**Kick-off: app-driven rolling ball, mini-golf edition**

We are a consumer toy brand and will have this made under contract. The product is a programmable robotic ball that looks like a golf ball. Children from 8 up drive it from a phone or write short programs for it, at home and in class, on the tabletop golf courses we already sell.

Volume is 200,000 a year. It is a mid-priced toy, so cost matters in every piece, but not ahead of safety or play.

**What it must do**
- Be 42 mm in diameter, because our cups and tunnels are made for that. It rolls in any direction, with nothing standing out.
- Weigh no more than 55 g.
- Reach 0.9 m/s on a hard, level floor.
- Climb our 1 in 8 ramps.
- Turn to a new heading on the spot.
- Play for one hour on a charge.
- Obey a phone 10 m away in the same room.
- Show a colour set by the app, visible from outside.

**What it must live with**
- Dry rooms, 5 to 35 °C, with dust and carpet fluff. It need not be waterproof.
- Falls from a 0.8 m table onto a hard floor.
- Owners who change its outside look at home without tools, at least 500 times. We plan more looks on the same works.
- Our standard micro USB B charging lead, whose plug body measures up to 10.6 x 8.5 mm.
- EN 71, ASTM F963 and EN IEC 62115. A child must not reach the battery without a tool.

**Who makes it**

The maker is an ordinary toy and small-electronics factory. It has a tool room, plastics and rubber moulding, printing, welding, board assembly and packing lines. Outside suppliers cover stampings, turned and wire parts, castings, batteries, motors and packaging.

Please come back with a layout, the main sizes and a verdict on each point above.

The designer's answer:

## What the ramp and the 42 mm ask for

The ball can only push itself along by shifting weight inside. I budget 46 g in all, about 39 g of it inside the shell. A 1 in 8 ramp (7.1°) then needs 0.046 × 9.81 × 21 × sin 7.13° = 1.18 mN·m about the centre. The inner mass must therefore hang at least 1.18 / (0.039 × 9.81) = 3.1 mm low. A 1.5 mm shell wall leaves a bore of 19.5 mm radius for everything else.

## Rolling a plain ball from inside

| Choice | Taken | Rejected, and why |
|---|---|---|
| Drive | Two-wheeled unit, free in the shell | Pendulum on an axle fixed to the shell: it cannot turn on the spot, and every new shell needs axle seats |
| Motors | Side by side, facing opposite ways | In line: each is 17.9 mm long with pinion and encoder, so 35.8 mm; the housing is at most 35.6 mm wide inside |
| Reduction | Two stages, 16:1 | One 4:1 stage: about 0.8 mN·m at the ball at rated torque, under the 1.18 needed |
| Upper support | Two sprung rollers, fore and aft | One roller at the top: it does not centre the unit fore and aft |
| Charging | Socket inside, shell comes off | A port through the shell: a hole in the rolling face |

Driven together, the wheels climb the wall and the ball rolls. Driven against each other, they turn the unit on the spot.

## Getting the weight low

The lowest pocket of the chassis holds a zinc ballast of about 17 g, centred some 10 mm below the ball's centre. That is 170 g·mm. The whole unit's offset, estimated at 4.2 mm, is 39 × 4.2 = 164 g·mm, so the rest of the unit is about balanced.

The most the unit can give is 0.039 × 9.81 × 4.2 = 1.61 mN·m. This holds the ball on a slope of 9.8° before rolling losses.

## Wheels, gears and motors

The axle lies 10.2 mm below the centre and the track is 22 mm. Each tyre runs on a circle of √(19.5² − 11²) = 16.1 mm radius, so the wheel's radius is 5.9 mm.

The motor is a bought 8 x 6 x 12 mm brushed type: 25,000 rpm free, 0.04 mN·m rated, 0.21 mN·m stalled. Both gear stages run 9 teeth into 36, with modules of 0.25 and 0.3.

- **Torque:** 0.04 × 16 × 0.8 = 0.51 mN·m at each wheel. Two wheels give 2 × 0.51 × 16.1 / 5.9 = 2.8 mN·m at the ball, more than the hanging weight can use.
- **Speed:** 20,240 rpm at rated torque, so 1,265 rpm at the wheel, 464 rpm at the ball and 1.02 m/s.
- **Bearings:** moulded bores on polished steel pins. The running loads are under 1 N.

Nylon runs on acetal in both meshes. The pinions are shifted outward, which thickens the roots of their nine teeth.

Each motor's boss presses into the near wall. Six crush ribs grip its can in the far wall, and two posts on the far gear cover back it up.

## Keeping the tyres on the wall

On weight alone, the tyres would lose their grip as the unit pitches up. The rollers sit 8.5 mm fore and aft on a carrier that swings about a fore-and-aft hinge, so it cannot rock. A spring compressed by 2.1 mm at 0.36 N/mm presses with 0.75 N.

- Each tyre carries (0.38 + 0.75) / 2 / cos 34° = 0.68 N when level. It needs only 0.05 N of traction at the most the ballast can give.
- The rollers meet the bore 29° off the vertical, so they centre the unit with 0.75 × tan 29° = 0.42 N. Pitched up by 90°, the unit needs 0.38 × (1 − 4.2/16.1) = 0.28 N.

The housing stands 0.6 mm clear of the bore. In a fall it lands on the shell before the carrier reaches its stop at 0.7 mm.

## A shell that opens by hand

The halves overlap by 1.8 mm. Six short beads on one catch 0.3 mm deep in a groove that runs all round the other, so they close at any angle. The catch face leans 25°, which lets the groove strip off its mould core and lets a squeeze free the beads. Polypropylene bears the repeated flexing and passes the light.

## Cell, boards and leads

A 135 mAh cell lies on the deck with a round 29 mm main board above it. A clear dome covers both and lets light and radio out. The USB socket looks out through an 8 x 3 mm window, and the shelf below it leaves 0.2 mm under the largest plug body.

A six-wire lead runs from each encoder board through a notch in the deck. The cell's three-wire lead rises through a notch in the board. No wire crosses a moving joint. Two stalled motors draw 2 × 3.3 / 16 = 0.41 A, which leaves 0.09 A of the cell plug's 0.5 A for radio, sensors and lights.

## Materials and processes at 200,000 a year

| Pieces | Material | Process | What it asks of the shape |
|---|---|---|---|
| Shell halves | PP | Injection moulding | Dimples shallower near the seam, sloped catch |
| Chassis, gear covers, upper housing | PC | Injection moulding | Walls of about 1.1 mm, 0.75° draft; slides for pocket and window |
| Pinions, wheels, rollers | PA6 | Injection moulding | Gate marks kept off running faces |
| Cluster gears, hubs, roller carrier | Acetal | Injection moulding | Slides for the tyre groove and pin holes |
| Ballast | Zinc | Die casting | Parts on its middle plane, 2° draft |
| Tyres | Silicone | Compression moulding | Parting line off the running band |
| Axle | Stainless 304 | Cold heading | Collar upset from the wire |
| Spring | Stainless 304 | Coiling | Closed ends |
| Boards | FR4 | Etched, reflowed | Made in panels |
| Cell tape, separator | Foam, PET | Die cutting | Flat outlines |

Motors, magnets, cell, connectors, pins and screws are bought.

## Building it and getting back in

1. Lower the ballast into the chassis, screw it to both walls and press in the axle.
2. Press in the motors, with pinions and encoders fitted, from opposite sides.
3. Add gear pins, gears, wheels and covers, then press on the hubs with their tyres.
4. Stick in the cell, seat the board and plug in the leads, the cell last.
5. Screw down the dome, then fit the spring, the carrier with its rollers and the pivot pins.
6. Snap the shell shut.

For service, the shell opens by hand. Two screws then release the dome over the cell and board.

## Verdict on each target

- **42 mm, nothing standing out:** met as drawn. The shell is a sphere of 2 × 21 = 42 mm, and its dimples are sunk in.
- **55 g:** met on the mass budget, 46 g.
- **0.9 m/s:** met by calculation, 1.02 m/s at the motors' rated torque and 3.3 V, and still 0.9 m/s at 3.0 V.
- **1 in 8 ramp:** met by calculation on a hard surface, 1.61 mN·m from the weight against 1.18. For this and the friction of rollers and axles, the motors give 2.8 at rated torque and 14.7 stalled. A soft covering could use up the 0.43 that the weight has left, so I need to know what your ramps are covered with.
- **Turning on the spot:** to be tested. With a friction of 0.3, dragging the rollers sideways takes 0.86 × 0.3 × 9.5 = 2.5 mN·m. The motors give 2 × 0.51 / 5.9 × 11 = 1.9 at rated torque and about 10 stalled, so turns must be short. How long the motors bear this load has to be worked out.
- **One hour:** to be tested. The cell allows 135 mA on average. The motors' rated load takes 2 × 38 = 76 mA, which leaves 59 mA for their own friction, radio and lights.
- **Phone at 10 m; colour seen through the shell:** to be tested.
- **0.8 m falls; 500 openings:** to be tested. Each charge opens the shell too, so the test must add a lifetime's charges to the 500 changes of look.
- **Dry rooms, 5 to 35 °C, dust and fluff:** to be tested. The gears are covered, but the ball is not sealed.
- **Charging lead:** the largest plug body has room with the shell off. The socket's mouth lies 1.3 mm behind the housing's face, so full engagement is to be tested.
- **Change of look without tools:** the halves part and shut by hand; whether a child of 8 has the strength is to be tested. Further looks need only new halves with the same bore and catch.
- **Toy standards:** to be tested. The cell lies behind screws: two hold the dome over it, so as drawn a child needs a tool to reach it.
- **Cost:** not costed. Every piece must be priced at 200,000 a year before release.

**Trade-offs still open**
- The shell must come off for every charge, and pushing it straight shut takes an estimated 50 N. Hooking one side in first takes less. If a child can't manage it, the catch must become shallower. Whether opening at every charge suits you is yours to answer.
- The bore bends the tyres inward. An estimated 0.24 mm is left to the gear cover, and under 0.1 mm with soft rubber and a strong spring. To keep them from rubbing, the cover's well must go deeper, or the rubber's hardness and the spring's force need limits.
- The unit swings about 20° at 0.6 m/s², so the firmware must ramp the speed.
- The second gear stage has little overlap between teeth, so its centres need close moulding, to a tolerance not yet worked out.

design.py (build123d, millimetres) builds the pieces and their assembly, and ends with product, the parts list, where each made piece names the folder of its shop programs. Its other words: bodies: what moves as one, the first standing still; joins: how the copies of a body hold; joints: a tree, each at 0 in the pose drawn; stops: copies that meet at the end of a range; couples: gears, screws, belts and cables; rolls: how it runs on the floor; springs: their two ends; cables: drawn only; order: each copy with the way it comes from, and how far; show: about six seconds of the product at work; along: threaded on before the wire is fixed; planet: wheels on a carrier; in_place: wound, tied or threaded where it sits; yearly: how many are made in a year; spec: the ratings, loads, sizes and flows of such a product; drives: what moves each axis; unit: two parts of one bought reducer or screw. Part 1 of 2:

FILE: design.py
"""X is forward, Y left, Z up. Shells and housings have their origin at the ball's centre.
The right drive is the left one, turned half round Z."""
import math
from functools import cache

from build123d import *


# Shell
BALL_R = 21
BORE_R = 19.5
LAP, LIP_GAP = 1.8, 0.05  # the rims' overlap, and a gap at the lip's end so that the outer seam shuts
LIP_R, LIP_PLAY, LIP_TIP_R = 20.1, 0.05, 19.9  # the inner lip centres at its root and tapers to its tip
MOUTH_LEAD = 0.2  # chamfer on the outer lip; with the taper it gathers halves that start 0.45 aside
CATCH, CATCH_AT, CATCH_PLAY = 0.3, 0.5, 0.02  # the ledge, and its distance from the seam
CATCH_SLOPE = 25  # degrees off square, so that the ledge slides off its core and over the beads without shearing
BEADS, BEAD_LAND, BEAD_SWEEP, BEAD_CROP = 6, 0.2, 8, 0.15  # short beads that run out along arcs, so that a squeeze frees them
DIMPLE_DEPTH = 0.25
RIM_DIMPLE_DEPTH = 0.18  # shallower beside the seam, where the mould strips them
SECTORS = 6
DIMPLES = [  # half a sector: degrees from the pole, degrees round it, width
    (0, 0, 3.4),
    (11, 0, 3.4),
    (22, 0, 3.4), (19.5, 30, 3.4),
    (33, 0, 3.4), (29.5, 19.5, 3.4),
    (43, 0, 2.5), (40.5, 14, 3.3), (38.5, 30, 3.4),
    (51, 7.5, 3.7), (49.5, 22.5, 3.6),
    (61.5, 5.5, 2.8), (60, 17, 3.6), (60, 30, 3.5),
    (71.5, 0, 3.6), (71.5, 12, 3.6), (71.5, 24, 3.6),
]
RIM_DIMPLES = [(82.5, 6, 3.7), (82.5, 18, 3.7), (82.5, 30, 3.7)]

# Housings of the drive unit
UNIT_R, WALL = 18.9, 1.1  # 0.6 clear of the bore; in a drop the tub lands on it before the tyres wedge the halves apart
DRAFT = 0.75
LEAD_IN, ROOT_R = 0.3, 0.3
SPLIT_Z = 1.3  # the deck's underside
GAP = 0.25  # between mouldings that must not meet
DECK_Z, DECK_R = 2.5, 17.5
TUB_IN, TUB_OUT = 4.45, 5.5  # half widths of the ballast pocket
TUB_FLOOR = UNIT_R - WALL

# Gearing: two stages of 9 to 36 teeth, 16 to 1
PINION_TEETH, GEAR_TEETH = 9, 36
STAGE = GEAR_TEETH / PINION_TEETH
FAST_MODULE, SLOW_MODULE = 0.25, 0.3
PRESSURE_ANGLE, SHIFT, DEDENDUM = 20, 0.4, 1.35
BACKLASH = {FAST_MODULE: 0.06, SLOW_MODULE: 0.09}  # damp air swells the nylon wheel, which takes 0.03 of its share
GEAR_PLAY = 0.04  # in the cluster gear's bore
FAST_SET, SLOW_SET = 0.02, 0.04  # the centres are set in, because the tooth force opens the bores' play
FACE, PINION_CAP = 1.2, 0.6
FAST_Y, SLOW_Y = 5.65, 7.2  # inner faces of the two stages
CLUSTER_L = 2.8
RELIEF_D, RELIEF_DEPTH = 5.4, 0.35  # a ring sunk in the wall round the gear pin's boss, where the vestige of the cluster gear's gate runs free
END_PLAY, THRUST_PLAY = 0.15, 0.05  # the shell pushes each wheel inward, onto its boss
AXLE_D, AXLE_L, AXLE_POINT, AXLE_BOSS_D = 1.5, 24, 0.3, 3.7
COLLAR_D, COLLAR_H, COLLAR_Y = 2.4, 0.6, 6.5  # the axle stops on its collar, which is sunk in the left boss and shut in by the wheel
AXLE_KNURL, AXLE_KNURL_D = (4.4, 6.1), 1.56  # a light knurl, which only keeps it from turning
PIN_D, GEAR_PIN_L, GEAR_PIN_Y = 1, 6, 3.45  # between two blind seats, in chassis and cover
PIN_RIB_W, PIN_RIB_Y, PIN_BOSS_D = 2.8, 2.8, 2.6
RUNNING, SLIP, PRESS, KNURL = 0.1, 0.02, 0.03, 0.1  # on the diameter

# Places on the left side, as (forward, below the centre)
SIDE = Plane(origin=(0, 0, 0), x_dir=(1, 0, 0), z_dir=(0, 1, 0))
AXLE = Vector(0, 10.2)
MOTOR = Vector(7, 2)
FAR_MOTOR = Vector(-MOTOR.X, MOTOR.Y)
COVER_SCREWS = [Vector(13, 4.3), Vector(-11, 8.3)]
BALLAST_SCREW = Vector(-2.8, 13.8)


def polar(radius, degrees):
    return Vector(radius, 0).rotate(Axis.Z, degrees)


def bearing(a, b):
    return math.degrees(math.atan2(b.Y - a.Y, b.X - a.X))


def lean(height, degrees=DRAFT):
    return height * math.tan(math.radians(degrees))


FAST_CENTRES = FAST_MODULE * (PINION_TEETH + GEAR_TEETH) / 2 - FAST_SET
SLOW_CENTRES = SLOW_MODULE * (PINION_TEETH + GEAR_TEETH) / 2 - SLOW_SET
SPAN = (MOTOR - AXLE).length
SWING = math.degrees(math.acos((SLOW_CENTRES**2 + SPAN**2 - FAST_CENTRES**2) / (2 * SLOW_CENTRES * SPAN)))
CLUSTER = AXLE + polar(SLOW_CENTRES, bearing(AXLE, MOTOR) + SWING)

# Wheel, hub and tyre
TRACK = 22
RUN_R = math.sqrt(BORE_R**2 - (TRACK / 2) ** 2)  # the circle that a tyre runs on
WHEEL_R = RUN_R - AXLE.Y
TYRE_Y, TYRE_W, TYRE_CROWN, TYRE_EDGE = 10.2, 2.4, 6, 0.4
GROOVE_R, GROOVE_W, GROOVE_FLATS, FLANGE_R = 3.4, 1.6, 6.4, 3.9
STRETCH = 0.2  # the tyre's bore is this much under the groove, a side
HUB_Y, SHOULDER_D, SPIGOT_AF = 9, 5.2, 3.4  # the hub is pressed over a hexagon, up to the wheel's shoulder
GATE_AT, GATE_SINK_D = 3, 2.2  # the wheel's gate lies in a sink, so that its vestige passes the cluster gear's teeth

# Gear cover
WELL_R, WELL_Y = 6.55, 9.9  # recess for the tyre
WELL_SLOPE, WELL_SLOPE_AT, WELL_SLOPE_WALL = 7, 3.5, 1.05  # its floor slopes away below the axle, where the shell bends the tyre inward
GEAR_ROOM_R, HUB_HOLE = 5.8, 2 * FLANGE_R + 0.5
PILOT_D, PILOT_H = 5.2, 0.5
STOP_D, STOP_AT = 1.4, 2.4  # two posts hold the other side's motor against its seat

# Motor and encoder
MOTOR_D, MOTOR_FLATS, MOTOR_L = 8, 6, 12
MOTOR_BOSS_D, MOTOR_BOSS_L = 3.2, 1  # pressed into the near wall
MOTOR_PLAY, CRUSH, CRUSH_R, CRUSH_AT = 0.1, 0.04, 0.4, 1.6  # six crush ribs grip the can in the far wall
MOTOR_Y, MOTOR_LAND_W, MOTOR_LAND_AT = 4.35, 1, 2.8  # its front face stops on two lands
SHAFT_D = 0.8
MOTOR_OHMS = 16
TAG_X, TAG_D, TAG_L, TAG_HOLE = 2.9, 0.6, 1.2, 0.8
MAGNET_D, MAGNET_H, MAGNET_GAP = 4.5, 1, 1
PCB = 0.8
ENCODER_X, ENCODER_Y, ENCODER_HOLE = (-4, 7.3), (-3.3, 3.1), 1.4
PAD_IN, PAD_OUT, PAD_ROW = 4.9, 6.1, 1.6
WIRE_PADS = [(PAD_IN, -PAD_ROW), (PAD_OUT, -PAD_ROW), (PAD_OUT, PAD_ROW), (PAD_OUT, 0), (PAD_IN, PAD_ROW), (PAD_IN, 0)]  # M+, M-, supply, ground, A, B
WIRE_D, WIRE_HOLE = 0.4, 0.5
ENCODER_TOP = MOTOR_L - MOTOR_Y + PCB

# Screws: 1.4 mm thread-forming
SCREW_L, SCREW_PILOT, SCREW_CLEAR, HEAD_ROOM, BOSS_D = 5, 1.1, 1.6, 3.1, 3.3
COVER_SEAT_Y, BOARD_SCREW_L = 10, 6
SCREW_D, SCREW_HEAD = 1.4, (2.7, 1.16, 0.5)  # the head's diameter, height and rounding

# Ballast: rests on the tub's floor and is screwed to both walls
BALLAST_TOP, BALLAST_PLAY, BALLAST_ROOM = 4, 0.1, 0.5  # play at the walls; room round motors and axle
BALLAST_SCREW_D, BALLAST_SCREW_HEAD, BALLAST_PILOT, BALLAST_PAD_D = 1.7, (3.2, 1.41, 0.5), 1.25, 3.2
BALLAST_DRAFT, BALLAST_CORE_D = 2, 1.6
BALLAST_CORES = [(6.2, 9.6), (11.6, 8)]

# Cell, board and sockets
CELL_W, CELL_L, CELL_H, CELL_R, CELL_EDGE = 17.5, 19, 5.5, 1.2, 0.5  # the whole 551717 pack, with its protection board at the -Y end
CELL_X = 0.25
WRAP_W, WRAP_T = 3, 0.24
TAPE_L, TAPE_W, TAPE_H, TAPE_R, TAPE_Y = 15, 3.5, 0.5, 0.5, 6.5
SEPARATOR_H, SEPARATOR_R = 0.2, 1.5
POCKET_PLAY, POCKET_WALL, POCKET_H = 0.5, 1.1, 2.5
CELL_Z = DECK_Z + TAPE_H
BOARD_R, BOARD_Z, BOARD_FLAT = 14.5, 9.1, 13.6
BOARD_TOP = BOARD_Z + PCB
POST_CIRCLE, POST_ANGLE, PEG_ANGLE, POST_D = 12.8, 64.5, 146, 3.4
SCREW_POSTS = [polar(POST_CIRCLE, POST_ANGLE + a) for a in (0, 180)]
PEG_POSTS = [polar(POST_CIRCLE, PEG_ANGLE + a) for a in (0, 180)]
PEG_POST_D, PEG_D, PEG_H = 2.4, 1.4, 1.2
WIRE_NOTCH, WIRE_NOTCH_W = Vector(12.2, -9.9), 3
LEAD_X, LEAD_Y, LEAD_WAY, LEAD_BEND = 6.2, -12, 3, 1.3  # the cell's lead leaves its pocket and rises through a notch in the board
SOCKET_AT, SOCKET_PITCH, SOCKET_H = 11.8, 0.8, 1.75  # JST SUR, side entry
CELL_SOCKET = Vector(0, LEAD_Y + 2 * LEAD_BEND + SOCKET_PITCH)  # on top, facing the notch, so that the lead slackens as the plug is drawn
SOCKET_BACK, SOCKET_MOUTH, PLUG_H, PLUG_IN, PLUG_OUT = 1.4, 1.3, 1.1, 2, 1
USB_AT, USB_BACK, USB_MOUTH, USB_W, USB_H = 10.9, 1.6, 3.4, 7.5, 2.5
USB_BORE_W, USB_BORE_H = 6.9, 1.85  # micro USB B receptacle
USB_PEGS, USB_PEG_HOLE = [(-2.5, -1.46), (2.5, -1.46)], 0.85
USB_TABS, USB_TAB_SLOT = [(-3.5, 1.24), (3.5, 1.24)], (1.3, 0.6)
USB_Z = BOARD_Z - USB_H / 2
USB_FLAT_X, USB_SHELF_Z, USB_WINDOW = 15.6, 3.4, (8, 3)  # room for a micro USB plug's 10.6 x 8.5 body

# Upper rollers, on a carrier that swings about X and so cannot rock fore and aft
ROLLER_X, ROLLER_R, ROLLER_W, ROLLER_CROWN, ROLLER_EDGE = 8.5, 2, 2.6, 8, 0.2
ROLLER_Z = math.sqrt((BORE_R - ROLLER_R) ** 2 - ROLLER_X**2)
THRUST_D, THRUST_H = 1.8, 0.6  # bosses inside the cheeks keep the roller's sides, and the vestige of its gate, clear of them
BAY_Y, BAY_Z = (-3.8, 8.4), 12.5
CHEEK_IN, CHEEK_OUT, EYE_R = 2, 3, 1.35
PIVOT_Y, PIVOT_PLAY = 5, 0.05
KNUCKLE_IN, KNUCKLE_OUT, LUG_OUT, LUG_R = 3.2, 5.2, 6.7, 1.55
PIN_HEAD_D, PIN_HEAD_H, PIN_KNURL_L = 1.8, 0.4, 0.8
ROLLER_PIN_L, PIVOT_PIN_L = 2 * CHEEK_OUT, LUG_OUT - KNUCKLE_IN
CARRIER_DIP, CARRIER_RISE = 8, 6  # degrees to its foot, which it reaches only after the dome has landed, and to its heel with the shell off
FOOT_L, HEEL_Y = 3, 7.7
CUP_D, CUP_DEPTH, SPRING_PEG_D, SPRING_PEG_H = 4, 1.3, 2.5, 1.2
# 0.36 N/mm: the spring presses with 0.75 N, which centres the unit with 0.42 N; pitched right up the unit needs 0.28 N
SPRING_D, SPRING_WIRE, SPRING_COILS, SPRING_FREE = 3.5, 0.3, 6, 6.2
SPRING_FITTED = ROLLER_Z + CUP_DEPTH - BAY_Z


# Shell

@cache
def dimple(width, depth):
    """The ball-ended cutter of one dimple, at the pole."""
    sunk = depth - (BALL_R - math.sqrt(BALL_R**2 - width**2 / 4))
    radius = (width**2 / 4 + sunk**2) / (2 * sunk)
    with BuildPart() as cutter:
        with Locations((0, 0, BALL_R - depth + radius)):
            Sphere(radius, rotation=(0, -90, 0))
        with Locations((0, 0, BALL_R)):
            Cylinder(width / 2 + 0.05, 1, mode=Mode.INTERSECT)
    return cutter.part


def dimples():
    """The 175 cutters of one half, in six mirrored sectors."""
    cutters = []
    for rows, depth in ((DIMPLES, DIMPLE_DEPTH), (RIM_DIMPLES, RIM_DIMPLE_DEPTH)):
        for down, around, width in rows:
            turns = {(k * 360 / SECTORS + side * around) % 360 for k in range(SECTORS) for side in (1, -1)} if down else {0}
            cutters += [Rot(0, 0, turn) * Rot(0, down, 0) * dimple(width, depth) for turn in sorted(turns)]
    return cutters


def shell_half(rim):
    """A dimpled half with its pole up; rim runs from the outside to the bore."""
    cutters = dimples()
    with BuildPart() as half:
        with BuildSketch(Plane.XZ):
            with BuildLine():
                RadiusArc((0, BALL_R), rim[0], BALL_R)
                Polyline(*rim)
                RadiusArc((0, BORE_R), rim[-1], BORE_R)
                Line((0, BORE_R), (0, BALL_R))
            make_face()
        revolve(axis=Axis.Z)
        add(cutters, mode=Mode.SUBTRACT)
    return half.part


def on_bore(height):
    return math.sqrt(BORE_R**2 - height**2), height


def make_front_shell():
    """Carries the inner lip, whose beads have a long lead-in and a steep return face."""
    end, crest, root = LAP - LIP_GAP, LIP_R + LIP_PLAY + CATCH, (BORE_R + LIP_TIP_R) / 2
    ledge = CATCH_AT + CATCH_PLAY
    land = ledge + lean(crest - LIP_R, CATCH_SLOPE)
    body = shell_half([(BALL_R, 0), (LIP_R, 0), (LIP_R, -ledge), (LIP_TIP_R, -end), on_bore(-end)])
    with BuildPart() as beads:
        with BuildSketch(Plane.XZ):
            Polygon((root, -ledge), (root, -end), (LIP_TIP_R, -end), (crest, -land - BEAD_LAND), (crest, -land), (LIP_R, -ledge), align=None)
        revolve(axis=Axis.Z)
        with BuildSketch():
            with PolarLocations(crest + BEAD_CROP - BEAD_SWEEP, BEADS, start_angle=180 / BEADS):
                Circle(BEAD_SWEEP)
        extrude(amount=-2 * LAP, mode=Mode.INTERSECT)
    with BuildPart() as half:
        add([body, beads.part])
    return half.part


def make_rear_shell():
    """Carries the outer lip with a groove all round, so the halves close at any turn."""
    seat = LIP_R + LIP_PLAY
    floor = seat + CATCH + CATCH_PLAY
    ledge, land = (CATCH_AT + lean(r - LIP_R, CATCH_SLOPE) for r in (seat, floor))
    return shell_half([(BALL_R, 0), (seat + MOUTH_LEAD, 0), (seat, 1.5 * MOUTH_LEAD), (seat, ledge), (floor, land),
                       (floor, land + BEAD_LAND + LIP_GAP), (LIP_TIP_R + LIP_PLAY, LAP), on_bore(LAP)])


# Shared outlines and holes

def motor_outline(play=0):
    with BuildSketch() as outline:
        Circle((MOTOR_D + play) / 2)
        Rectangle(2 * MOTOR_D, MOTOR_FLATS + play, mode=Mode.INTERSECT)
    return outline.sketch


def notch_outline(at, width):
    """Round at one place, and open from there outward."""
    with BuildSketch() as outline:
        SlotCenterPoint(at * 1.5, at, width)
    return outline.sketch


def led_hole(d, depth, lead_in=LEAD_IN):
    """A bore down from the origin, with a lead-in at its mouth."""
    with BuildPart() as bore:
        with BuildSketch(Plane.XZ):
            Polygon((0, 0), (0, -depth), (d / 2, -depth), (d / 2, -lead_in), (d / 2 + lead_in / 2, 0), align=None)
        revolve(axis=Axis.Z)
    return bore.part


def post(d, height):
    """A drafted post up from the origin, rounded into the face that it stands on."""
    root, top = d / 2, d / 2 - lean(height)
    with BuildPart() as solid:
        with BuildSketch(Plane.XZ):
            with BuildLine():
                Polyline((root, ROOT_R), (top, height), (0, height), (0, 0), (root + ROOT_R, 0))
                RadiusArc((root + ROOT_R, 0), (root, ROOT_R), ROOT_R)
            make_face()
        revolve(axis=Axis.Z)
    return solid.part


def on_side(at, y):
    return SIDE.offset(y).location * Pos(at)


def on_pivot(way, x):
    """On the carrier's hinge line, facing out to the front (1) or the rear (-1)."""
    return Pos(way * x, PIVOT_Y) * Rot(0, way * 90, 0)


FLIP, HALF_TURN = Rot(180, 0, 0), Rot(0, 0, 180)
SIDES = [Location(), HALF_TURN]
UP = (Align.CENTER, Align.CENTER, Align.MIN)


# Chassis and ballast

def tub_slice(play=0):
    """A slice of the sphere, open and drafted upward, with so much play at its flat sides."""
    top, start = 2 * DECK_Z, polar(TUB_FLOOR, -DRAFT)
    low, high = (TUB_IN - play + lean(z - SPLIT_Z) for z in (-UNIT_R, top))
    with BuildPart() as room:
        with BuildSketch(Plane.XZ):
            with BuildLine():
                RadiusArc(start, (0, -TUB_FLOOR), TUB_FLOOR)
                Polyline(start, (start.X + lean(top - start.Y), top), (0, top), (0, -TUB_FLOOR))
            make_face()
        revolve(axis=Axis.Z)
        with BuildSketch(Plane.YZ):
            Polygon((-low, -UNIT_R), (low, -UNIT_R), (high, top), (-high, top), align=None)
        extrude(amount=UNIT_R, both=True, mode=Mode.INTERSECT)
    return room.part


def pin_rib(play=0, top=PIN_RIB_W / 2 - CLUSTER.Y):
    """Rises from the floor inside the left wall, and gives the gear pin a deep, blind seat."""
    with BuildPart() as rib:
        with BuildSketch(Plane.XY.offset(top)):
            with Locations((CLUSTER.X, PIN_RIB_Y - play)):
                Rectangle(PIN_RIB_W + 2 * play, TUB_OUT, align=(Align.CENTER, Align.MIN))
        extrude(amount=-UNIT_R, taper=-DRAFT)
    return rib.part


def tub_room():
    """The lowest pocket, with the gear pins' ribs and the lands for the motors' faces."""
    with BuildPart() as lands:
        with BuildSketch(Plane.XY.offset(SPLIT_Z)):
            with Locations(*((MOTOR.X + way * MOTOR_LAND_AT, MOTOR_Y) for way in (1, -1))):
                Rectangle(MOTOR_LAND_W, WALL, align=(Align.CENTER, Align.MIN))
        extrude(amount=-SPLIT_Z - BALLAST_TOP)
    with BuildPart() as room:
        add(tub_slice())
        add([side * part for side in SIDES for part in (pin_rib(), lands.part)], mode=Mode.SUBTRACT)
    return room.part


def motor_throat():
    """The far wall's opening for a motor, down from the origin, with a lead-in and six pointed crush ribs."""
    flat, round_side = (size / 2 - CRUSH + CRUSH_R for size in (MOTOR_FLATS, MOTOR_D))
    ribs = [(round_side, 0), (-round_side, 0), *((x * CRUSH_AT, y * flat) for x in (1, -1) for y in (1, -1))]
    neck = Plane.XY.offset(-LEAD_IN) * motor_outline(MOTOR_PLAY)
    with BuildPart() as throat:
        extrude(neck, -WALL)
        loft([neck, motor_outline(MOTOR_PLAY + LEAD_IN)], ruled=True)
        with Locations(*((x, y, -1.5 * LEAD_IN) for x, y in ribs)):
            Cylinder(CRUSH_R, WALL, align=(Align.CENTER, Align.CENTER, Align.MAX), mode=Mode.SUBTRACT)
            Cone(CRUSH_R, CRUSH_R / 2, LEAD_IN, align=UP, mode=Mode.SUBTRACT)
    return throat.part


def above_deck(reach):
    """Seen from the front, all above the deck's drafted underside."""
    edge = SPLIT_Z + lean(reach - TUB_OUT)
    with BuildSketch(Plane.YZ) as outline:
        Polygon((-reach, edge), (-TUB_OUT, SPLIT_Z), (TUB_OUT, SPLIT_Z), (reach, edge), (reach, reach), (-reach, reach), align=None)
    return outline.sketch


def gate_relief():
    """A shallow ring down from the origin, round the gear pin's boss."""
    inner, outer = PIN_BOSS_D / 2, RELIEF_D / 2
    with BuildPart() as ring:
        with BuildSketch(Plane.XZ):
            Polygon((inner, 0), (inner, -RELIEF_DEPTH), (outer - LEAD_IN, -RELIEF_DEPTH), (outer, 0), align=None)
        revolve(axis=Axis.Z)
    return ring.part


def make_chassis():
    with BuildPart() as bosses:
        add([on_side(at, TUB_OUT) * post(BOSS_D, COVER_SEAT_Y - WALL - TUB_OUT) for at in COVER_SCREWS])
        for at, d, top in ((AXLE, AXLE_BOSS_D, SLOW_Y), (CLUSTER, PIN_BOSS_D, FAST_Y)):
            with Locations(on_side(at, TUB_OUT)):
                Cylinder(d / 2, top - THRUST_PLAY - TUB_OUT, align=UP)
    with BuildPart() as seats:
        for at, y, d in [(AXLE, SLOW_Y - THRUST_PLAY, AXLE_D + SLIP), (BALLAST_SCREW, TUB_OUT, BALLAST_SCREW_D + RUNNING),
                         *((at, COVER_SEAT_Y - WALL, SCREW_PILOT) for at in COVER_SCREWS)]:
            add(on_side(at, y) * led_hole(d, y - TUB_IN + WALL))
        add(on_side(CLUSTER, FAST_Y - THRUST_PLAY) * led_hole(PIN_D + SLIP, FAST_Y - THRUST_PLAY - GEAR_PIN_Y))
        add(on_side(CLUSTER, TUB_OUT) * gate_relief())
        add(on_side(MOTOR, MOTOR_Y) * FLIP * led_hole(MOTOR_BOSS_D - PRESS, 2 * WALL))
        add(on_side(FAR_MOTOR, TUB_OUT) * motor_throat())
    with BuildPart() as chassis:
        # deck, with a flat under the USB recess and ways for the leads
        with BuildSketch(Plane.XY.offset(SPLIT_Z)):
            Circle(DECK_R)
            with Locations((WALL + GAP - USB_FLAT_X - DECK_R, 0)):
                Rectangle(2 * DECK_R, 2 * DECK_R, mode=Mode.SUBTRACT)
        extrude(amount=DECK_Z - SPLIT_Z)
        chamfer(chassis.edges().group_by(Axis.Z)[-1], LEAD_IN)
        extrude(above_deck(UNIT_R), UNIT_R, both=True, mode=Mode.INTERSECT)
        for side in SIDES:
            extrude(side * notch_outline(WIRE_NOTCH, WIRE_NOTCH_W), 2 * DECK_Z, mode=Mode.SUBTRACT)
        # tub
        with BuildPart():
            Sphere(UNIT_R, rotation=(90, 0, 90))
            with Locations((0, 0, SPLIT_Z - UNIT_R)):
                Box(3 * UNIT_R, 2 * TUB_OUT, 2 * UNIT_R, mode=Mode.INTERSECT)
        # cell pocket and board posts
        with BuildSketch(Plane.XY.offset(DECK_Z)):
            with Locations((CELL_X, 0)):
                RectangleRounded(CELL_W + POCKET_PLAY + 2 * POCKET_WALL, CELL_L + POCKET_PLAY + 2 * POCKET_WALL, 1 + POCKET_WALL)
                RectangleRounded(CELL_W + POCKET_PLAY, CELL_L + POCKET_PLAY, 1, mode=Mode.SUBTRACT)
            Rectangle(2 * UNIT_R, 2 * TUB_IN + WALL, mode=Mode.SUBTRACT)
            with Locations((LEAD_X, -CELL_L / 2)):
                Rectangle(LEAD_WAY, 4 * POCKET_WALL, mode=Mode.SUBTRACT)
        extrude(amount=POCKET_H)
        for places, d in ((SCREW_POSTS, POST_D), (PEG_POSTS, PEG_POST_D)):
            add([Pos(at.X, at.Y, DECK_Z) * post(d, BOARD_Z - DECK_Z) for at in places])
        with BuildSketch(Plane.XY.offset(BOARD_Z)):
            with Locations(*PEG_POSTS):
                Circle(PEG_D / 2)
        extrude(amount=PEG_H)
        chamfer(chassis.edges().group_by(Axis.Z)[-1], LEAD_IN)
        add([Pos(at.X, at.Y, BOARD_Z) * led_hole(SCREW_PILOT, BOARD_SCREW_L - WALL) for at in SCREW_POSTS], mode=Mode.SUBTRACT)
        add(tub_room(), mode=Mode.SUBTRACT)
        # seats for the two drives
        for side in SIDES:
            add(side * bosses.part)
            add(side * seats.part, mode=Mode.SUBTRACT)
        # seat of the axle's collar
        with Locations(on_side(AXLE, COLLAR_Y)):
            Cylinder((COLLAR_D + RUNNING) / 2, WALL, align=UP, mode=Mode.SUBTRACT)
        add(on_side(AXLE, COLLAR_Y) * led_hole(AXLE_D + SLIP, WALL), mode=Mode.SUBTRACT)
    return chassis.part


def make_ballast():
    """Fills the pocket below the motors. A pad on each side meets the wall under its screw; motors and axle never touch it."""
    cores = [Vector(way * x, drop) for x, drop in BALLAST_CORES for way in (1, -1)]
    with BuildPart() as pads:
        with Locations(*(side * on_side(BALLAST_SCREW, 0) for side in SIDES)):
            Cylinder(BALLAST_PAD_D / 2, TUB_OUT, align=UP)
        add(tub_slice(), mode=Mode.INTERSECT)
    with BuildPart() as ballast:
        add([tub_slice(BALLAST_PLAY), pads.part])
        for side in SIDES:
            with BuildSketch(side * SIDE.location):
                with Locations((0, BALLAST_TOP - UNIT_R)):
                    Rectangle(3 * UNIT_R, 2 * UNIT_R)
                with Locations(MOTOR, FAR_MOTOR):
                    add(motor_outline(2 * BALLAST_ROOM))
                with Locations(*cores):
                    Circle(BALLAST_CORE_D / 2)
                with Locations(AXLE):
                    Circle(AXLE_D / 2 + BALLAST_ROOM)
            extrude(amount=TUB_OUT, taper=-BALLAST_DRAFT, mode=Mode.SUBTRACT)
            with BuildSketch(side * SIDE.location):
                with Locations(BALLAST_SCREW, (-BALLAST_SCREW.X, BALLAST_SCREW.Y)):
                    Circle(BALLAST_PILOT / 2)
            extrude(amount=TUB_OUT, taper=-DRAFT, mode=Mode.SUBTRACT)
            add(side * pin_rib(2 * BALLAST_PLAY, -BALLAST_TOP), mode=Mode.SUBTRACT)
    return ballast.part


def make_axle():
    """Its origin lies in the middle. The knurl follows the plain end in, so it cuts into the left boss alone."""
    with BuildPart() as axle:
        Cylinder(AXLE_D / 2, AXLE_L)
        chamfer(axle.edges().filter_by(GeomType.CIRCLE), AXLE_POINT)
        with Locations((0, 0, COLLAR_Y)):
            Cylinder(COLLAR_D / 2, COLLAR_H, align=UP)
        with Locations((0, 0, AXLE_KNURL[0])):
            Cylinder(AXLE_KNURL_D / 2, AXLE_KNURL[1] - AXLE_KNURL[0], align=UP)
    return axle.part


# Gear cover

def cover_form(inset):
    """The cover's outside with its wheel well and screw notches, or a surface so far inside it."""
    with BuildPart() as form:
        Sphere(UNIT_R - inset, rotation=(0, 0, -90))
        with Locations(on_side(AXLE, WELL_Y - inset)):
            Cone(WELL_R + inset, WELL_R + inset + lean(UNIT_R), UNIT_R, align=UP, mode=Mode.SUBTRACT)
        for at in COVER_SCREWS:
            extrude(SIDE.offset(UNIT_R) * notch_outline(at, HEAD_ROOM + 2 * inset + 2 * lean(UNIT_R - COVER_SEAT_Y)),
                    COVER_SEAT_Y - inset - UNIT_R, taper=DRAFT, mode=Mode.SUBTRACT)
    return form.part


def below_rim(start, reach):
    """Seen from the front, all below the cover's drafted upper edge."""
    top = SPLIT_Z - END_PLAY
    with BuildSketch(Plane.YZ) as outline:
        Polygon((start, -reach), (reach, -reach), (reach, top - lean(reach - TUB_OUT)), (start, top - lean(start - TUB_OUT)), align=None)
    return outline.sketch


def well_slope(inset):
    """The wedge by which the well's floor gives way to the loaded part of the tyre, or one so far inside it."""
    with BuildPart() as wedge:
        with BuildSketch(Plane.YZ):
            with Locations((WELL_Y - inset, -AXLE.Y - WELL_SLOPE_AT)):
                Polygon((0, 0), (-lean(WELL_R, WELL_SLOPE), -WELL_R), (0, -WELL_R), align=None)
        extrude(amount=2 * WELL_R, both=True)
        with Locations(on_side(AXLE, 0)):
            Cylinder(WELL_R + inset, WELL_Y, align=UP, mode=Mode.INTERSECT)
    return wedge.part


def make_gear_cover():
    plate = WELL_Y - WALL
    thrust = FAST_Y + CLUSTER_L + END_PLAY - THRUST_PLAY
    with BuildPart() as ribs:
        with Locations(on_side(CLUSTER, thrust)):
            Cone(PIN_BOSS_D / 2, PIN_BOSS_D / 2 + lean(10), 10, align=UP)
        with Locations(*(on_side(FAR_MOTOR + Vector(way * STOP_AT, STOP_AT), ENCODER_TOP) for way in (1, -1))):
            Cone(STOP_D / 2, STOP_D / 2 + lean(10), 10, align=UP)
        with Locations(*(on_side(at, COVER_SEAT_Y - WALL - PILOT_H) for at in COVER_SCREWS)):
            Cylinder(PILOT_D / 2, PILOT_H + WALL / 4, align=UP)
        add(cover_form(WALL / 2), mode=Mode.INTERSECT)
    with BuildPart() as backing:
        add(well_slope(WELL_SLOPE_WALL))
        add(cover_form(WALL / 2), mode=Mode.INTERSECT)
        with Locations(on_side(AXLE, 0)):
            Cylinder((HUB_HOLE + LEAD_IN) / 2, WELL_Y, align=UP, mode=Mode.SUBTRACT)
    with BuildPart() as cover:
        add(cover_form(0))
        add(cover_form(WALL), mode=Mode.SUBTRACT)
        extrude(below_rim(TUB_OUT, 2 * UNIT_R), UNIT_R, both=True, mode=Mode.INTERSECT)
        add(ribs.part)
        with Locations(on_side(AXLE, plate)):
            Cylinder(GEAR_ROOM_R, 2 * FACE, align=(Align.CENTER, Align.CENTER, Align.MAX), mode=Mode.SUBTRACT)
        add(backing.part)
        add(well_slope(0), mode=Mode.SUBTRACT)
        add(on_side(AXLE, plate) * FLIP * led_hole(HUB_HOLE, 2 * WALL), mode=Mode.SUBTRACT)
        add(on_side(CLUSTER, thrust) * FLIP * led_hole(PIN_D + SLIP, GEAR_PIN_Y + GEAR_PIN_L + THRUST_PLAY - thrust), mode=Mode.SUBTRACT)
        for at in COVER_SCREWS:
            add(on_side(at, COVER_SEAT_Y - WALL - PILOT_H) * FLIP * led_hole(BOSS_D + RUNNING / 2, PILOT_H), mode=Mode.SUBTRACT)
            with Locations(on_side(at, COVER_SEAT_Y)):
                Cylinder(SCREW_CLEAR / 2, 3 * WALL, mode=Mode.SUBTRACT)
    return cover.part


# Upper housing

def housing_form(inset):
    """The dome with its roller bay, screw notches and the flat for the USB plug, or a surface so far inside it."""
    flat = -USB_FLAT_X + inset
    with BuildPart() as form:
        Sphere(UNIT_R - inset, rotation=(0, 0, 180))
        right, left, floor, draft = BAY_Y[0] - inset, BAY_Y[1] + inset, BAY_Z - inset, lean(BALL_R - BAY_Z)
        with BuildSketch(Plane.YZ) as bay:
            Polygon((right, floor), (left, floor), (left + draft, BALL_R), (right - draft, BALL_R), align=None)
            fillet(bay.vertices().group_by(Axis.Y)[0], ROOT_R + inset / 2)
        extrude(amount=UNIT_R, both=True, mode=Mode.SUBTRACT)
        for at in SCREW_POSTS:
            extrude(Plane.XY.offset(UNIT_R) * notch_outline(at, HEAD_ROOM + 2 * inset + 2 * lean(UNIT_R - BOARD_TOP)),
                    BOARD_TOP + WALL - inset - UNIT_R, taper=DRAFT, mode=Mode.SUBTRACT)
        shelf = USB_SHELF_Z - inset
        with BuildSketch(Plane.XZ):
            Polygon((-BALL_R, shelf), (flat + lean(shelf - USB_Z), shelf), (flat + lean(UNIT_R - USB_Z), UNIT_R), (-BALL_R, UNIT_R), align=None)
        extrude(amount=UNIT_R, both=True, mode=Mode.SUBTRACT)
    return form.part


def usb_window():
    with BuildPart() as window:
        with BuildSketch(Plane.YZ.offset(-USB_FLAT_X + WALL + LEAD_IN)):
            with Locations((0, USB_Z)):
                RectangleRounded(*USB_WINDOW, 0.6)
        extrude(amount=-2 * WALL)
    return window.part


def make_upper_housing():
    with BuildPart() as housing:
        add(housing_form(0))
        add(housing_form(WALL), mode=Mode.SUBTRACT)
        split(bisect_by=Plane.XY.offset(SPLIT_Z + GAP))
        # lugs of the roller carrier, and the spring's peg
        with BuildSketch(Plane.YZ.offset(KNUCKLE_OUT + THRUST_PLAY), Plane.YZ.offset(-LUG_OUT)):
            with Locations((PIVOT_Y, ROLLER_Z)):
                Circle(LUG_R)
                Rectangle(2 * LUG_R, ROLLER_Z - BAY_Z, align=(Align.CENTER, Align.MAX))
        extrude(amount=LUG_OUT - KNUCKLE_OUT - THRUST_PLAY)
        add([Pos(0, 0, ROLLER_Z) * on_pivot(way, LUG_OUT) * led_hole(PIN_D + SLIP, PIVOT_PIN_L) for way in (1, -1)], mode=Mode.SUBTRACT)
        with BuildSketch(Plane.XY.offset(BAY_Z)):
            Circle(SPRING_PEG_D / 2 + lean(SPRING_PEG_H, 5))
        extrude(amount=SPRING_PEG_H, taper=10)
        with Locations(*((at.X, at.Y, BOARD_TOP) for at in SCREW_POSTS)):
            Cylinder(SCREW_CLEAR / 2, 3 * WALL, mode=Mode.SUBTRACT)
        add(usb_window(), mode=Mode.SUBTRACT)
    return housing.part


# Gears and wheels

def spur_outline(module, teeth):
    """Involute teeth, one of them on +X. Pinions are shifted out, wheels in and thinned by the backlash."""
    small = teeth == PINION_TEETH
    shift, angle = SHIFT if small else -SHIFT, math.radians(PRESSURE_ANGLE)
    pitch = module * teeth / 2
    base, root = pitch * math.cos(angle), pitch + module * (shift - DEDENDUM)
    tip = pitch + module * (shift + (0.9 if small else 1))
    thick = module * (math.pi / 2 + 2 * shift * math.tan(angle)) - (0 if small else BACKLASH[module])

    def half_angle(r):
        roll = math.acos(base / max(r, base))
        return math.degrees(thick / (2 * pitch) + math.tan(angle) - angle - math.tan(roll) + roll)

    flank = [max(base, root), (max(base, root) + tip) / 2, tip]
    with BuildSketch() as outline:
        with BuildLine():
            for k in range(teeth):
                turn, step = k * 360 / teeth, 360 / teeth
                for way in (-1, 1):
                    ThreePointArc(*(polar(r, turn + way * half_angle(r)) for r in flank))
                Line(polar(tip, turn - half_angle(tip)), polar(tip, turn + half_angle(tip)))
                foot = [polar(flank[0], turn + half_angle(root)), polar(flank[0], turn + step - half_angle(root))]
                ThreePointArc(foot[0], polar(min(root, flank[0] - module / 10), turn + step / 2), foot[1])
        make_face()
    return outline.sketch


def make_pinion():
    """Its origin lies on the closed end; the shaft is pressed to the floor of the bore."""
    with BuildPart() as pinion:
        extrude(spur_outline(FAST_MODULE, PINION_TEETH), PINION_CAP + FACE)
        add(Pos(0, 0, PINION_CAP + FACE) * led_hole(SHAFT_D + SLIP, FACE), mode=Mode.SUBTRACT)
    return pinion.part


def make_cluster_gear():
    with BuildPart() as cluster:
        extrude(spur_outline(FAST_MODULE, GEAR_TEETH), FACE)
        extrude(Plane.XY.offset(FACE) * spur_outline(SLOW_MODULE, PINION_TEETH), CLUSTER_L - FACE)
        add(FLIP * led_hole(PIN_D + GEAR_PLAY, CLUSTER_L), mode=Mode.SUBTRACT)
    return cluster.part


def groove_outline(less=0):
    """The tyre's seat; its two flats carry the torque."""
    with BuildSketch() as outline:
        Circle(GROOVE_R - less)
        Rectangle(GROOVE_FLATS - 2 * less, 3 * GROOVE_R, mode=Mode.INTERSECT)
    return outline.sketch


def make_wheel():
    """The output gear; its hexagon reaches out through the cover."""
    shoulder, length = HUB_Y - SLOW_Y, TYRE_Y + TYRE_W - SLOW_Y
    with BuildPart() as wheel:
        extrude(spur_outline(SLOW_MODULE, GEAR_TEETH), FACE)
        Cylinder(SHOULDER_D / 2, shoulder, align=UP)
        with BuildSketch(Plane.XY.offset(shoulder)):
            RegularPolygon(SPIGOT_AF / 2, 6, major_radius=False)
        extrude(amount=length - shoulder)
        chamfer(wheel.edges().group_by(Axis.Z)[-1], LEAD_IN)
        add(FLIP * led_hole(AXLE_D + RUNNING, length), mode=Mode.SUBTRACT)
        with Locations((GATE_AT, 0)):
            Cone(GATE_SINK_D / 2, GATE_SINK_D / 2 - LEAD_IN, RELIEF_DEPTH, align=UP, mode=Mode.SUBTRACT)
    return wheel.part


def make_hub():
    """Takes its tyre on the bench, and goes onto the wheel after the cover."""
    seat, socket = TYRE_Y - HUB_Y, (SPIGOT_AF - PRESS) / 2
    with BuildPart() as hub:
        Cylinder(FLANGE_R, seat, align=UP)
        extrude(Plane.XY.offset(seat) * groove_outline(), GROOVE_W)
        with Locations((0, 0, seat + GROOVE_W)):
            Cylinder(FLANGE_R, TYRE_W - GROOVE_W, align=UP)
        chamfer([hub.edges().sort_by(Axis.Z)[end] for end in (0, -1)], LEAD_IN)
        with BuildSketch():
            RegularPolygon(socket, 6, major_radius=False)
        extrude(amount=seat + TYRE_W, mode=Mode.SUBTRACT)
        chamfer(hub.faces().sort_by(Axis.Z)[0].inner_wires()[0].edges(), LEAD_IN)
    return hub.part


def make_tyre():
    """The crowned tread slopes outward and meets the bore at the track."""
    slope = math.degrees(math.asin(TRACK / 2 / BORE_R))
    centre = Vector(WHEEL_R, TRACK / 2 - TYRE_Y) - polar(TYRE_CROWN, slope)
    with BuildPart() as tyre:
        with BuildSketch(Plane.XZ) as section:
            with Locations(centre):
                Circle(TYRE_CROWN)
            with Locations((GROOVE_R / 2, 0)):
                Rectangle(2 * WHEEL_R, TYRE_W, align=Align.MIN, mode=Mode.INTERSECT)
            fillet(section.vertices().sort_by(Axis.X)[-2:], TYRE_EDGE)
        revolve(axis=Axis.Z)
        extrude(groove_outline(STRETCH), TYRE_W, mode=Mode.SUBTRACT)
        with Locations((0, 0, GROOVE_W)):
            Cylinder(FLANGE_R, TYRE_W, align=UP, mode=Mode.SUBTRACT)
    return tyre.part


# Upper rollers

def stop_drop(y, degrees):
    """How far below the pins a stop at y reaches, if it meets the bay's floor after so much swing."""
    swing = math.radians(degrees)
    return (ROLLER_Z - BAY_Z - abs(y - PIVOT_Y) * math.sin(swing)) / math.cos(swing)


def make_roller_carrier():
    """Its origin lies midway between the roller pins."""
    with BuildPart() as carrier:
        # cheeks, and the web to the two knuckles
        with BuildSketch(Plane.XZ.offset(CHEEK_IN), Plane.XZ.offset(-CHEEK_OUT)):
            SlotCenterToCenter(2 * ROLLER_X, 2 * EYE_R)
        extrude(amount=CHEEK_OUT - CHEEK_IN)
        with Locations(*(side * on_side(Vector(x, 0), -CHEEK_IN) for side in SIDES for x in (-ROLLER_X, ROLLER_X))):
            Cone(THRUST_D / 2 + LEAD_IN / 2, THRUST_D / 2, THRUST_H, align=UP)
        with BuildSketch():
            with Locations((0, -CHEEK_IN)):
                Rectangle(2 * KNUCKLE_OUT, CHEEK_IN + PIVOT_Y, align=(Align.CENTER, Align.MIN))
                Rectangle(FOOT_L, CHEEK_IN + HEEL_Y, align=(Align.CENTER, Align.MIN))
        extrude(amount=WALL / 2, both=True)
        with Locations(*(on_pivot(way, KNUCKLE_IN) for way in (1, -1))):
            Cylinder(EYE_R, KNUCKLE_OUT - KNUCKLE_IN, align=UP)
        # foot and heel
        for edge, thick, drop in ((-CHEEK_OUT, CHEEK_OUT - CHEEK_IN, stop_drop(-CHEEK_OUT, CARRIER_DIP)), (HEEL_Y - WALL, WALL, stop_drop(HEEL_Y, CARRIER_RISE))):
            with Locations((0, edge)):
                Box(FOOT_L, thick, drop, align=(Align.CENTER, Align.MIN, Align.MAX))
        # cup of the spring
        with BuildSketch():
            Circle(CUP_D / 2 + 0.9)
        extrude(amount=CUP_DEPTH + WALL, taper=DRAFT)
        with BuildSketch(Plane.XY.offset(-WALL / 2)):
            Circle(CUP_D / 2 - SLIP)
        extrude(amount=CUP_DEPTH + WALL / 2, taper=DRAFT, mode=Mode.SUBTRACT)
        add([HALF_TURN * on_side(Vector(x, 0), CHEEK_OUT) * led_hole(PIN_D + SLIP, ROLLER_PIN_L) for x in (-ROLLER_X, ROLLER_X)], mode=Mode.SUBTRACT)
        add([on_pivot(way, KNUCKLE_OUT) * led_hole(PIN_D + PIVOT_PLAY, KNUCKLE_OUT - KNUCKLE_IN + LEAD_IN) for way in (1, -1)], mode=Mode.SUBTRACT)
    return carrier.part


def make_roller():
    with BuildPart() as roller:
        with BuildSketch(Plane.XZ) as section:
            with Locations((ROLLER_R - ROLLER_CROWN, 0)):
                Circle(ROLLER_CROWN)
            Rectangle(2 * ROLLER_R, ROLLER_W, align=(Align.MIN, Align.CENTER), mode=Mode.INTERSECT)
            fillet(section.vertices().filter_by(lambda v: v.X > 1 and abs(v.Y) > 1), ROLLER_EDGE)
        revolve(axis=Axis.Z)
        add([way * Pos(0, 0, ROLLER_W / 2) * led_hole(PIN_D + RUNNING, ROLLER_W / 2) for way in (Location(), FLIP)], mode=Mode.SUBTRACT)
    return roller.part


def make_spring():
    with BuildPart() as spring:
        with BuildSketch():
            Circle(SPRING_D / 2)
            Circle(SPRING_D / 2 - SPRING_WIRE, mode=Mode.SUBTRACT)
        extrude(amount=SPRING_FITTED)
    return spring.part


# Boards and die-cut pieces

def under_board(heading, radius):
    """A socket that hangs under the board, its mouth (+Y) toward that heading."""
    return Rot(0, 0, heading - 90) * Pos(0, radius, BOARD_Z) * Rot(0, 180, 0)


USB_PLACE = under_board(180, USB_AT)


def make_main_board():
    with BuildPart() as board:
        with BuildSketch():
            Circle(BOARD_R)
            with Locations((-BOARD_FLAT - BOARD_R, 0)):
                Rectangle(2 * BOARD_R, 2 * BOARD_R, mode=Mode.SUBTRACT)
            with Locations((LEAD_X, LEAD_Y + SOCKET_PITCH)):
                RectangleRounded(LEAD_WAY, BOARD_R, 0.8, align=(Align.CENTER, Align.MAX), mode=Mode.SUBTRACT)
            with Locations(*SCREW_POSTS, *PEG_POSTS):
                Circle(SCREW_CLEAR / 2, mode=Mode.SUBTRACT)
            with Locations(*((-USB_AT - y, x) for x, y in USB_PEGS)):
                Circle(USB_PEG_HOLE / 2, mode=Mode.SUBTRACT)
            with Locations(*((-USB_AT - y, x) for x, y in USB_TABS)):
                SlotOverall(*USB_TAB_SLOT, mode=Mode.SUBTRACT)
        extrude(amount=PCB)
    return board.part


def make_encoder_board():
    """Its origin lies on the motor's shaft."""
    with BuildPart() as board:
        with BuildSketch():
            with Locations((ENCODER_X[0], ENCODER_Y[0])):
                RectangleRounded(ENCODER_X[1] - ENCODER_X[0], ENCODER_Y[1] - ENCODER_Y[0], 1, align=Align.MIN)
            Circle(ENCODER_HOLE / 2, mode=Mode.SUBTRACT)
            with Locations((TAG_X, 0), (-TAG_X, 0)):
                Circle(TAG_HOLE / 2, mode=Mode.SUBTRACT)
            with Locations(*WIRE_PADS):
                Circle(WIRE_HOLE / 2, mode=Mode.SUBTRACT)
        extrude(amount=PCB)
    return board.part


def make_cell_tape():
    with BuildPart() as tape:
        with BuildSketch():
            RectangleRounded(TAPE_L, TAPE_W, TAPE_R)
        extrude(amount=TAPE_H)
    return tape.part


def make_separator():
    with BuildPart() as separator:
        with BuildSketch():
            RectangleRounded(CELL_W, CELL_L, SEPARATOR_R)
        extrude(amount=SEPARATOR_H)
    return separator.part


# Bought pieces

def make_motor_can():
    with BuildPart() as can:
        extrude(motor_outline(), -MOTOR_L)
        Cylinder(MOTOR_BOSS_D / 2, MOTOR_BOSS_L, align=UP)
        with Locations((TAG_X, 0, -MOTOR_L - TAG_L), (-TAG_X, 0, -MOTOR_L - TAG_L)):
            Cylinder(TAG_D / 2, TAG_L, align=UP)
        Cylinder(SHAFT_D / 2 + SLIP, 3 * MOTOR_L, mode=Mode.SUBTRACT)
    return can.part


def make_motor_rotor():
    front, rear = FAST_Y + FACE - MOTOR_Y, MOTOR_L + PCB + MAGNET_GAP + MAGNET_H
    with BuildPart() as rotor:
        with Locations((0, 0, -rear)):
            Cylinder(SHAFT_D / 2, front + rear, align=UP)
        chamfer(rotor.edges().filter_by(GeomType.CIRCLE), 0.1)
        with Locations((0, 0, front - FACE)):
            Cylinder((SHAFT_D + KNURL) / 2, FACE - 0.2, align=UP)
    return rotor.part


def make_encoder_magnet():
    """Set flush with the shaft's end by a flat ram."""
    with BuildPart() as magnet:
        Cylinder(MAGNET_D / 2, MAGNET_H, align=UP)
        add(FLIP * led_hole(SHAFT_D + 2 * SLIP, MAGNET_H), mode=Mode.SUBTRACT)
    return magnet.part


def make_cell():
    with BuildPart() as cell:
        Box(CELL_W, CELL_L, CELL_H, align=UP)
        fillet(cell.edges().filter_by(Axis.Z), CELL_R)
        fillet(cell.edges().filter_by(Plane.XY), CELL_EDGE)
    return cell.part


def make_cell_wrap():
    """Four turns of tape between the pouch and the sockets that hang beside it."""
    with BuildPart() as wrap:
        with BuildSketch():
            RectangleRounded(CELL_W + 2 * WRAP_T, CELL_L + 2 * WRAP_T, CELL_R + WRAP_T)
            RectangleRounded(CELL_W, CELL_L, CELL_R, mode=Mode.SUBTRACT)
        extrude(amount=-WRAP_W)
    return wrap.part


def plug_outline(ways, tight=0):
    """Seen into the mouth; one rib keys it."""
    width = (ways + 0.7) * SOCKET_PITCH + tight
    with BuildSketch() as outline:
        Rectangle(width, PLUG_H)
        with Locations((width / 2, PLUG_H / 4)):
            Rectangle(0.6, PLUG_H / 2)
    return outline.sketch


MOUTH = Plane.XZ.offset(-SOCKET_MOUTH).location * Pos(0, SOCKET_H / 2)


def make_socket(ways):
    with BuildPart() as socket:
        with Locations((0, -SOCKET_BACK)):
            Box((ways - 1) * SOCKET_PITCH + 3, SOCKET_BACK + SOCKET_MOUTH, SOCKET_H, align=(Align.CENTER, Align.MIN, Align.MIN))
        extrude(MOUTH * plug_outline(ways), PLUG_IN, mode=Mode.SUBTRACT)
    return socket.part


def make_plug(ways):
    with BuildPart() as plug:
        extrude(MOUTH * plug_outline(ways, PRESS), PLUG_IN)
        with BuildSketch(MOUTH):
            Rectangle((ways + 2) * SOCKET_PITCH, PLUG_H + 0.3)
        extrude(amount=-PLUG_OUT)
    return plug.part


def make_usb_socket():
    """Micro USB B receptacle with four legs through the board."""
    mouth = Plane.XZ.offset(-USB_MOUTH).location * Pos(0, USB_H / 2)
    with BuildPart() as socket:
        with BuildSketch(mouth) as shield:
            Rectangle(USB_W, USB_H)
            chamfer(shield.vertices().group_by(Axis.Y)[-1], 0.9)
        extrude(amount=USB_BACK + USB_MOUTH)
        with BuildSketch(mouth) as bore:
            Rectangle(USB_BORE_W, USB_BORE_H)
            chamfer(bore.vertices().group_by(Axis.Y)[-1], 0.75)
            with Locations((0, -0.35)):
                Rectangle(5, 0.6, mode=Mode.SUBTRACT)
        extrude(amount=3.5, mode=Mode.SUBTRACT)
        with BuildSketch():
            with Locations(*USB_PEGS):
                Rectangle(0.6, 0.25)
            with Locations(*USB_TABS):
                Rectangle(0.3, 0.8)
        extrude(amount=-PCB)
    return socket.part


def make_gear_pin():
    with BuildPart() as pin:
        Cylinder(PIN_D / 2, GEAR_PIN_L, align=UP)
        chamfer(pin.edges().filter_by(GeomType.CIRCLE), PIN_D / 10)
    return pin.part


def make_headed_pin(length):
    """Its origin lies under the head, which stops it."""
    with BuildPart() as pin:
        Cylinder(PIN_D / 2, length, align=(Align.CENTER, Align.CENTER, Align.MAX))
        chamfer(pin.edges().sort_by(Axis.Z)[0], PIN_D / 5)
        with Locations((0, 0, -LEAD_IN / 2 - PIN_KNURL_L)):
            Cylinder((PIN_D + KNURL) / 2, PIN_KNURL_L, align=UP)
        Cylinder(PIN_HEAD_D / 2, PIN_HEAD_H, align=UP)
    return pin.part


def make_screw(length, size=SCREW_D, head=SCREW_HEAD):
    """Thread-forming, with a cross recess."""
    r, point, (d, height, rounding) = size / 2, 0.8 * size, head
    with BuildPart() as screw:
        with BuildSketch(Plane.XZ) as section:
            Polygon((0, height), (0, -length), (0.15, -length), (r, point - length), (r, 0), (d / 2, 0), (d / 2, height), align=None)
            fillet(section.vertices().group_by(Axis.Y)[-1].sort_by(Axis.X)[-1], rounding)
        revolve(axis=Axis.Z)
        with BuildSketch(Plane.XY.offset(height)):
            Rectangle(size, 0.3)
            Rectangle(0.3, size)
        extrude(amount=-0.6 * height, mode=Mode.SUBTRACT)
    return screw.part


# Places

def meshed(at, turn, teeth, mate_at, mate_teeth):
    """The turn at which a mate's gap faces this gear's tooth."""
    line = bearing(at, mate_at)
    return line + 180 + 180 / mate_teeth - (turn - line) * teeth / mate_teeth


CENTRE = Pos(0, 0, BALL_R)
DRIVES = [CENTRE * side for side in SIDES]
CLUSTER_TURN = meshed(AXLE, 0, GEAR_TEETH, CLUSTER, PINION_TEETH)
PINION_TURN = meshed(CLUSTER, CLUSTER_TURN, GEAR_TEETH, MOTOR, PINION_TEETH)
MOTOR_PLACE = on_side(MOTOR, MOTOR_Y)
ENCODER_PLACE = MOTOR_PLACE * Pos(0, 0, -MOTOR_L) * FLIP

DRIVE_SOCKET_PLACE = under_board(-90, SOCKET_AT)
CELL_SOCKET_PLACE = Pos(CELL_SOCKET.X, CELL_SOCKET.Y, BOARD_TOP) * Rot(0, 0, -90)
CELL_PLACE = CENTRE * Pos(CELL_X, 0, CELL_Z)
CARRIER_PLACE = CENTRE * Pos(0, 0, ROLLER_Z)
ROLLERS = [Vector(ROLLER_X, -ROLLER_Z), Vector(-ROLLER_X, -ROLLER_Z)]


def spot(place, *point):
    return [round(v, 3) for v in (place * Pos(*point)).position]


def wire(place, colour, *stations):
    """One lead in the drive unit, through (point, direction) stations."""
    turn = Location((0, 0, 0), place.orientation)
    return {"d": WIRE_D, "finish": f"{colour} plastic", "through": [["unit", spot(place, *at), spot(turn, *way)] for at, way in stations]}


def plug_end(place, ways, k):
    return spot(place, ((ways - 1) / 2 - k) * SOCKET_PITCH, SOCKET_MOUTH + PLUG_OUT, SOCKET_H / 2)


def drive_lead(drive):
    """Six wires from an encoder board, up through the deck's notch and round the cell to the plug."""
    wires = []
    for k, (pad, colour) in enumerate(zip(WIRE_PADS, ("red", "black", "white", "yellow", "orange", "blue"))):
        x, y, z = spot(ENCODER_PLACE, *pad, PCB)
        end = plug_end(DRIVE_SOCKET_PLACE, len(WIRE_PADS), k)
        rise, level, run = y - 1.4 - 0.3 * (PAD_ROW - pad[1]), 5.1 - 0.42 * k, end[1] - 1.5
        wires.append(wire(drive, colour, ((x, y, z), (0, -1, 0)), ((x, rise, z + y - rise), (0, 0, 1)), ((x, rise, level - 1.7), (0, 0, 1)),
                          ((x - 1.5, rise - 0.8, level), (-0.88, -0.47, 0)), ((end[0] + 1.5, run, level), (-1, 0, 0)),
                          ((end[0], run, end[2] - 1.5), (0, 0, 1)), (end, (0, 1, 0))))
    return wires


def cell_lead():
    """Plus, minus and thermistor: out of the pack's end, up through the board's notch and round to the plug."""
    wires = []
    for k, colour in enumerate(("red", "black", "white")):
        end = plug_end(CELL_SOCKET_PLACE, 3, k)
        x, low, high = LEAD_X + (k - 1) * SOCKET_PITCH, CELL_Z + 1.6, end[2]
        wires.append(wire(CENTRE, colour, ((x, -CELL_L / 2, low), (0, -1, 0)), ((x, LEAD_Y + LEAD_BEND, low), (0, -1, 0)),
                          ((x, LEAD_Y, low + LEAD_BEND), (0, 0, 1)), ((x, LEAD_Y, high - LEAD_BEND), (0, 0, 1)), ((x, LEAD_Y + LEAD_BEND, high), (0, 1, 0)),
                          ((LEAD_X - SOCKET_PITCH - LEAD_BEND, end[1], high), (-1, 0, 0)), (end, (-1, 0, 0))))
    return wires


if __name__ == "__main__":
    cover, pinion, cluster, wheel, hub, tyre = make_gear_cover(), make_pinion(), make_cluster_gear(), make_wheel(), make_hub(), make_tyre()
    can, rotor, encoder, magnet = make_motor_can(), make_motor_rotor(), make_encoder_board(), make_encoder_magnet()
    roller, tape, socket, plug = make_roller(), make_cell_tape(), make_socket(6), make_plug(6)
    screw, ballast_screw = make_screw(SCREW_L), make_screw(SCREW_L, BALLAST_SCREW_D, BALLAST_SCREW_HEAD)
    gear_pin, roller_pin, pivot_pin = make_gear_pin(), make_headed_pin(ROLLER_PIN_L), make_headed_pin(PIVOT_PIN_L)
    assembly = Compound(children=[
        CENTRE * make_chassis(),  # Chassis-1
        CENTRE * make_ballast(),  # Ballast-1
        *[drive * on_side(BALLAST_SCREW, TUB_OUT) * ballast_screw for drive in DRIVES],  # Ballast screw
        CENTRE * on_side(AXLE, 0) * make_axle(),  # Axle-1
        *[drive * on_side(CLUSTER, GEAR_PIN_Y) * gear_pin for drive in DRIVES],  # Gear pin
        *[drive * MOTOR_PLACE * can for drive in DRIVES],  # Motor can
        *[drive * MOTOR_PLACE * rotor for drive in DRIVES],  # Motor rotor
        *[drive * on_side(MOTOR, FAST_Y + FACE + PINION_CAP) * Rot(0, 0, PINION_TURN) * FLIP * pinion for drive in DRIVES],  # Pinion
        *[drive * ENCODER_PLACE * encoder for drive in DRIVES],  # Encoder board
        *[drive * ENCODER_PLACE * Pos(0, 0, PCB + MAGNET_GAP) * magnet for drive in DRIVES],  # Encoder magnet
        *[drive * on_side(CLUSTER, FAST_Y) * Rot(0, 0, CLUSTER_TURN) * cluster for drive in DRIVES],  # Cluster gear
        *[drive * on_side(AXLE, SLOW_Y) * wheel for drive in DRIVES],  # Wheel
        *[drive * on_side(AXLE, HUB_Y) * hub for drive in DRIVES],  # Hub
        *[drive * on_side(AXLE, TYRE_Y) * tyre for drive in DRIVES],  # Tyre
        *[drive * cover for drive in DRIVES],  # Gear cover
        *[drive * on_side(at, COVER_SEAT_Y) * screw for drive in DRIVES for at in COVER_SCREWS],  # Screw
        *[drive * Pos(0, TAPE_Y, DECK_Z) * tape for drive in DRIVES],  # Cell tape
        CELL_PLACE * make_cell(),  # Cell-1
        CELL_PLACE * Pos(0, 0, CELL_H) * make_cell_wrap(),  # Cell wrap-1
        CELL_PLACE * Pos(0, 0, CELL_H) * make_separator(),  # Separator-1
        CENTRE * Pos(0, 0, BOARD_Z) * make_main_board(),  # Main board-1
        CENTRE * USB_PLACE * make_usb_socket(),  # USB socket-1
        *[drive * DRIVE_SOCKET_PLACE * socket for drive in DRIVES],  # Drive socket
        *[drive * DRIVE_SOCKET_PLACE * plug for drive in DRIVES],  # Drive plug
        CENTRE * CELL_SOCKET_PLACE * make_socket(3),  # Cell socket-1
        CENTRE * CELL_SOCKET_PLACE * make_plug(3),  # Cell plug-1
        CENTRE * make_upper_housing(),  # Upper housing-1
        *[CENTRE * Pos(at.X, at.Y, BOARD_TOP + WALL) * make_screw(BOARD_SCREW_L) for at in SCREW_POSTS],  # Board screw
        CENTRE * Pos(0, 0, BAY_Z) * make_spring(),  # Spring-1
        CARRIER_PLACE * make_roller_carrier(),  # Roller carrier-1
        *[CENTRE * on_side(at, 0) * roller for at in ROLLERS],  # Roller
        *[CENTRE * on_side(at, -CHEEK_OUT) * FLIP * roller_pin for at in ROLLERS],  # Roller pin
        *[CARRIER_PLACE * on_pivot(way, LUG_OUT) * pivot_pin for way in (1, -1)],  # Pivot pin
        CENTRE * Rot(90, 0, 0) * Rot(0, 0, 90) * make_front_shell(),  # Front shell-1
        CENTRE * Rot(-90, 0, 0) * make_rear_shell(),  # Rear shell-1
    ])

HANDS = [("left", 1, DRIVES[0], 1), ("right", 2, DRIVES[1], -1)]  # name, copy, place, side in Y
ACROSS = [0, 1, 0]
MOTOR_NAME = "K10 brushed DC motor 8 x 6 x 12, pilot boss 3.2 x 1, double shaft knurled in front, 3.3 V, 25,000 rpm free, 0.2 A stalled"
MOTOR_RATED, MOTOR_STALL, MOTOR_FREE_RPM, GEAR_EFFICIENCY = 0.00004, 0.00021, 25000, 0.8  # N m
MOTOR_RPM = MOTOR_FREE_RPM * (1 - MOTOR_RATED / MOTOR_STALL)  # at the rated torque; rolls the ball at 1 m/s
RATIO = STAGE**2


def made(folder, material, finish, **more):
    return {"folder": folder, "material": material, "finish": finish, **more}


def hinge(name, on, place):
    return {"name": name, "type": "hinge", "on": on, "moves": name, "at": spot(place, 0, 0, 0), "axis": ACROSS}


def drive_steps(hand, n, side):
    """Builds one motor with its pinion and encoder, and pushes it in from the far side."""
    out, back = [0, side, 0], [0, -side, 0]
    return [
        {"group": f"{hand} motor", "steps": [
            {"put": [f"Motor can-{n}", f"Motor rotor-{n}"]},
            {"put": [f"Pinion-{n}"], "from": out, "travel": 5},
            {"put": [f"Encoder board-{n}"], "from": back, "travel": 6},
            {"put": [f"Encoder magnet-{n}"], "from": back, "travel": 4}]},
        {"put": [f"@{hand} motor"], "from": back, "travel": 28},
    ]
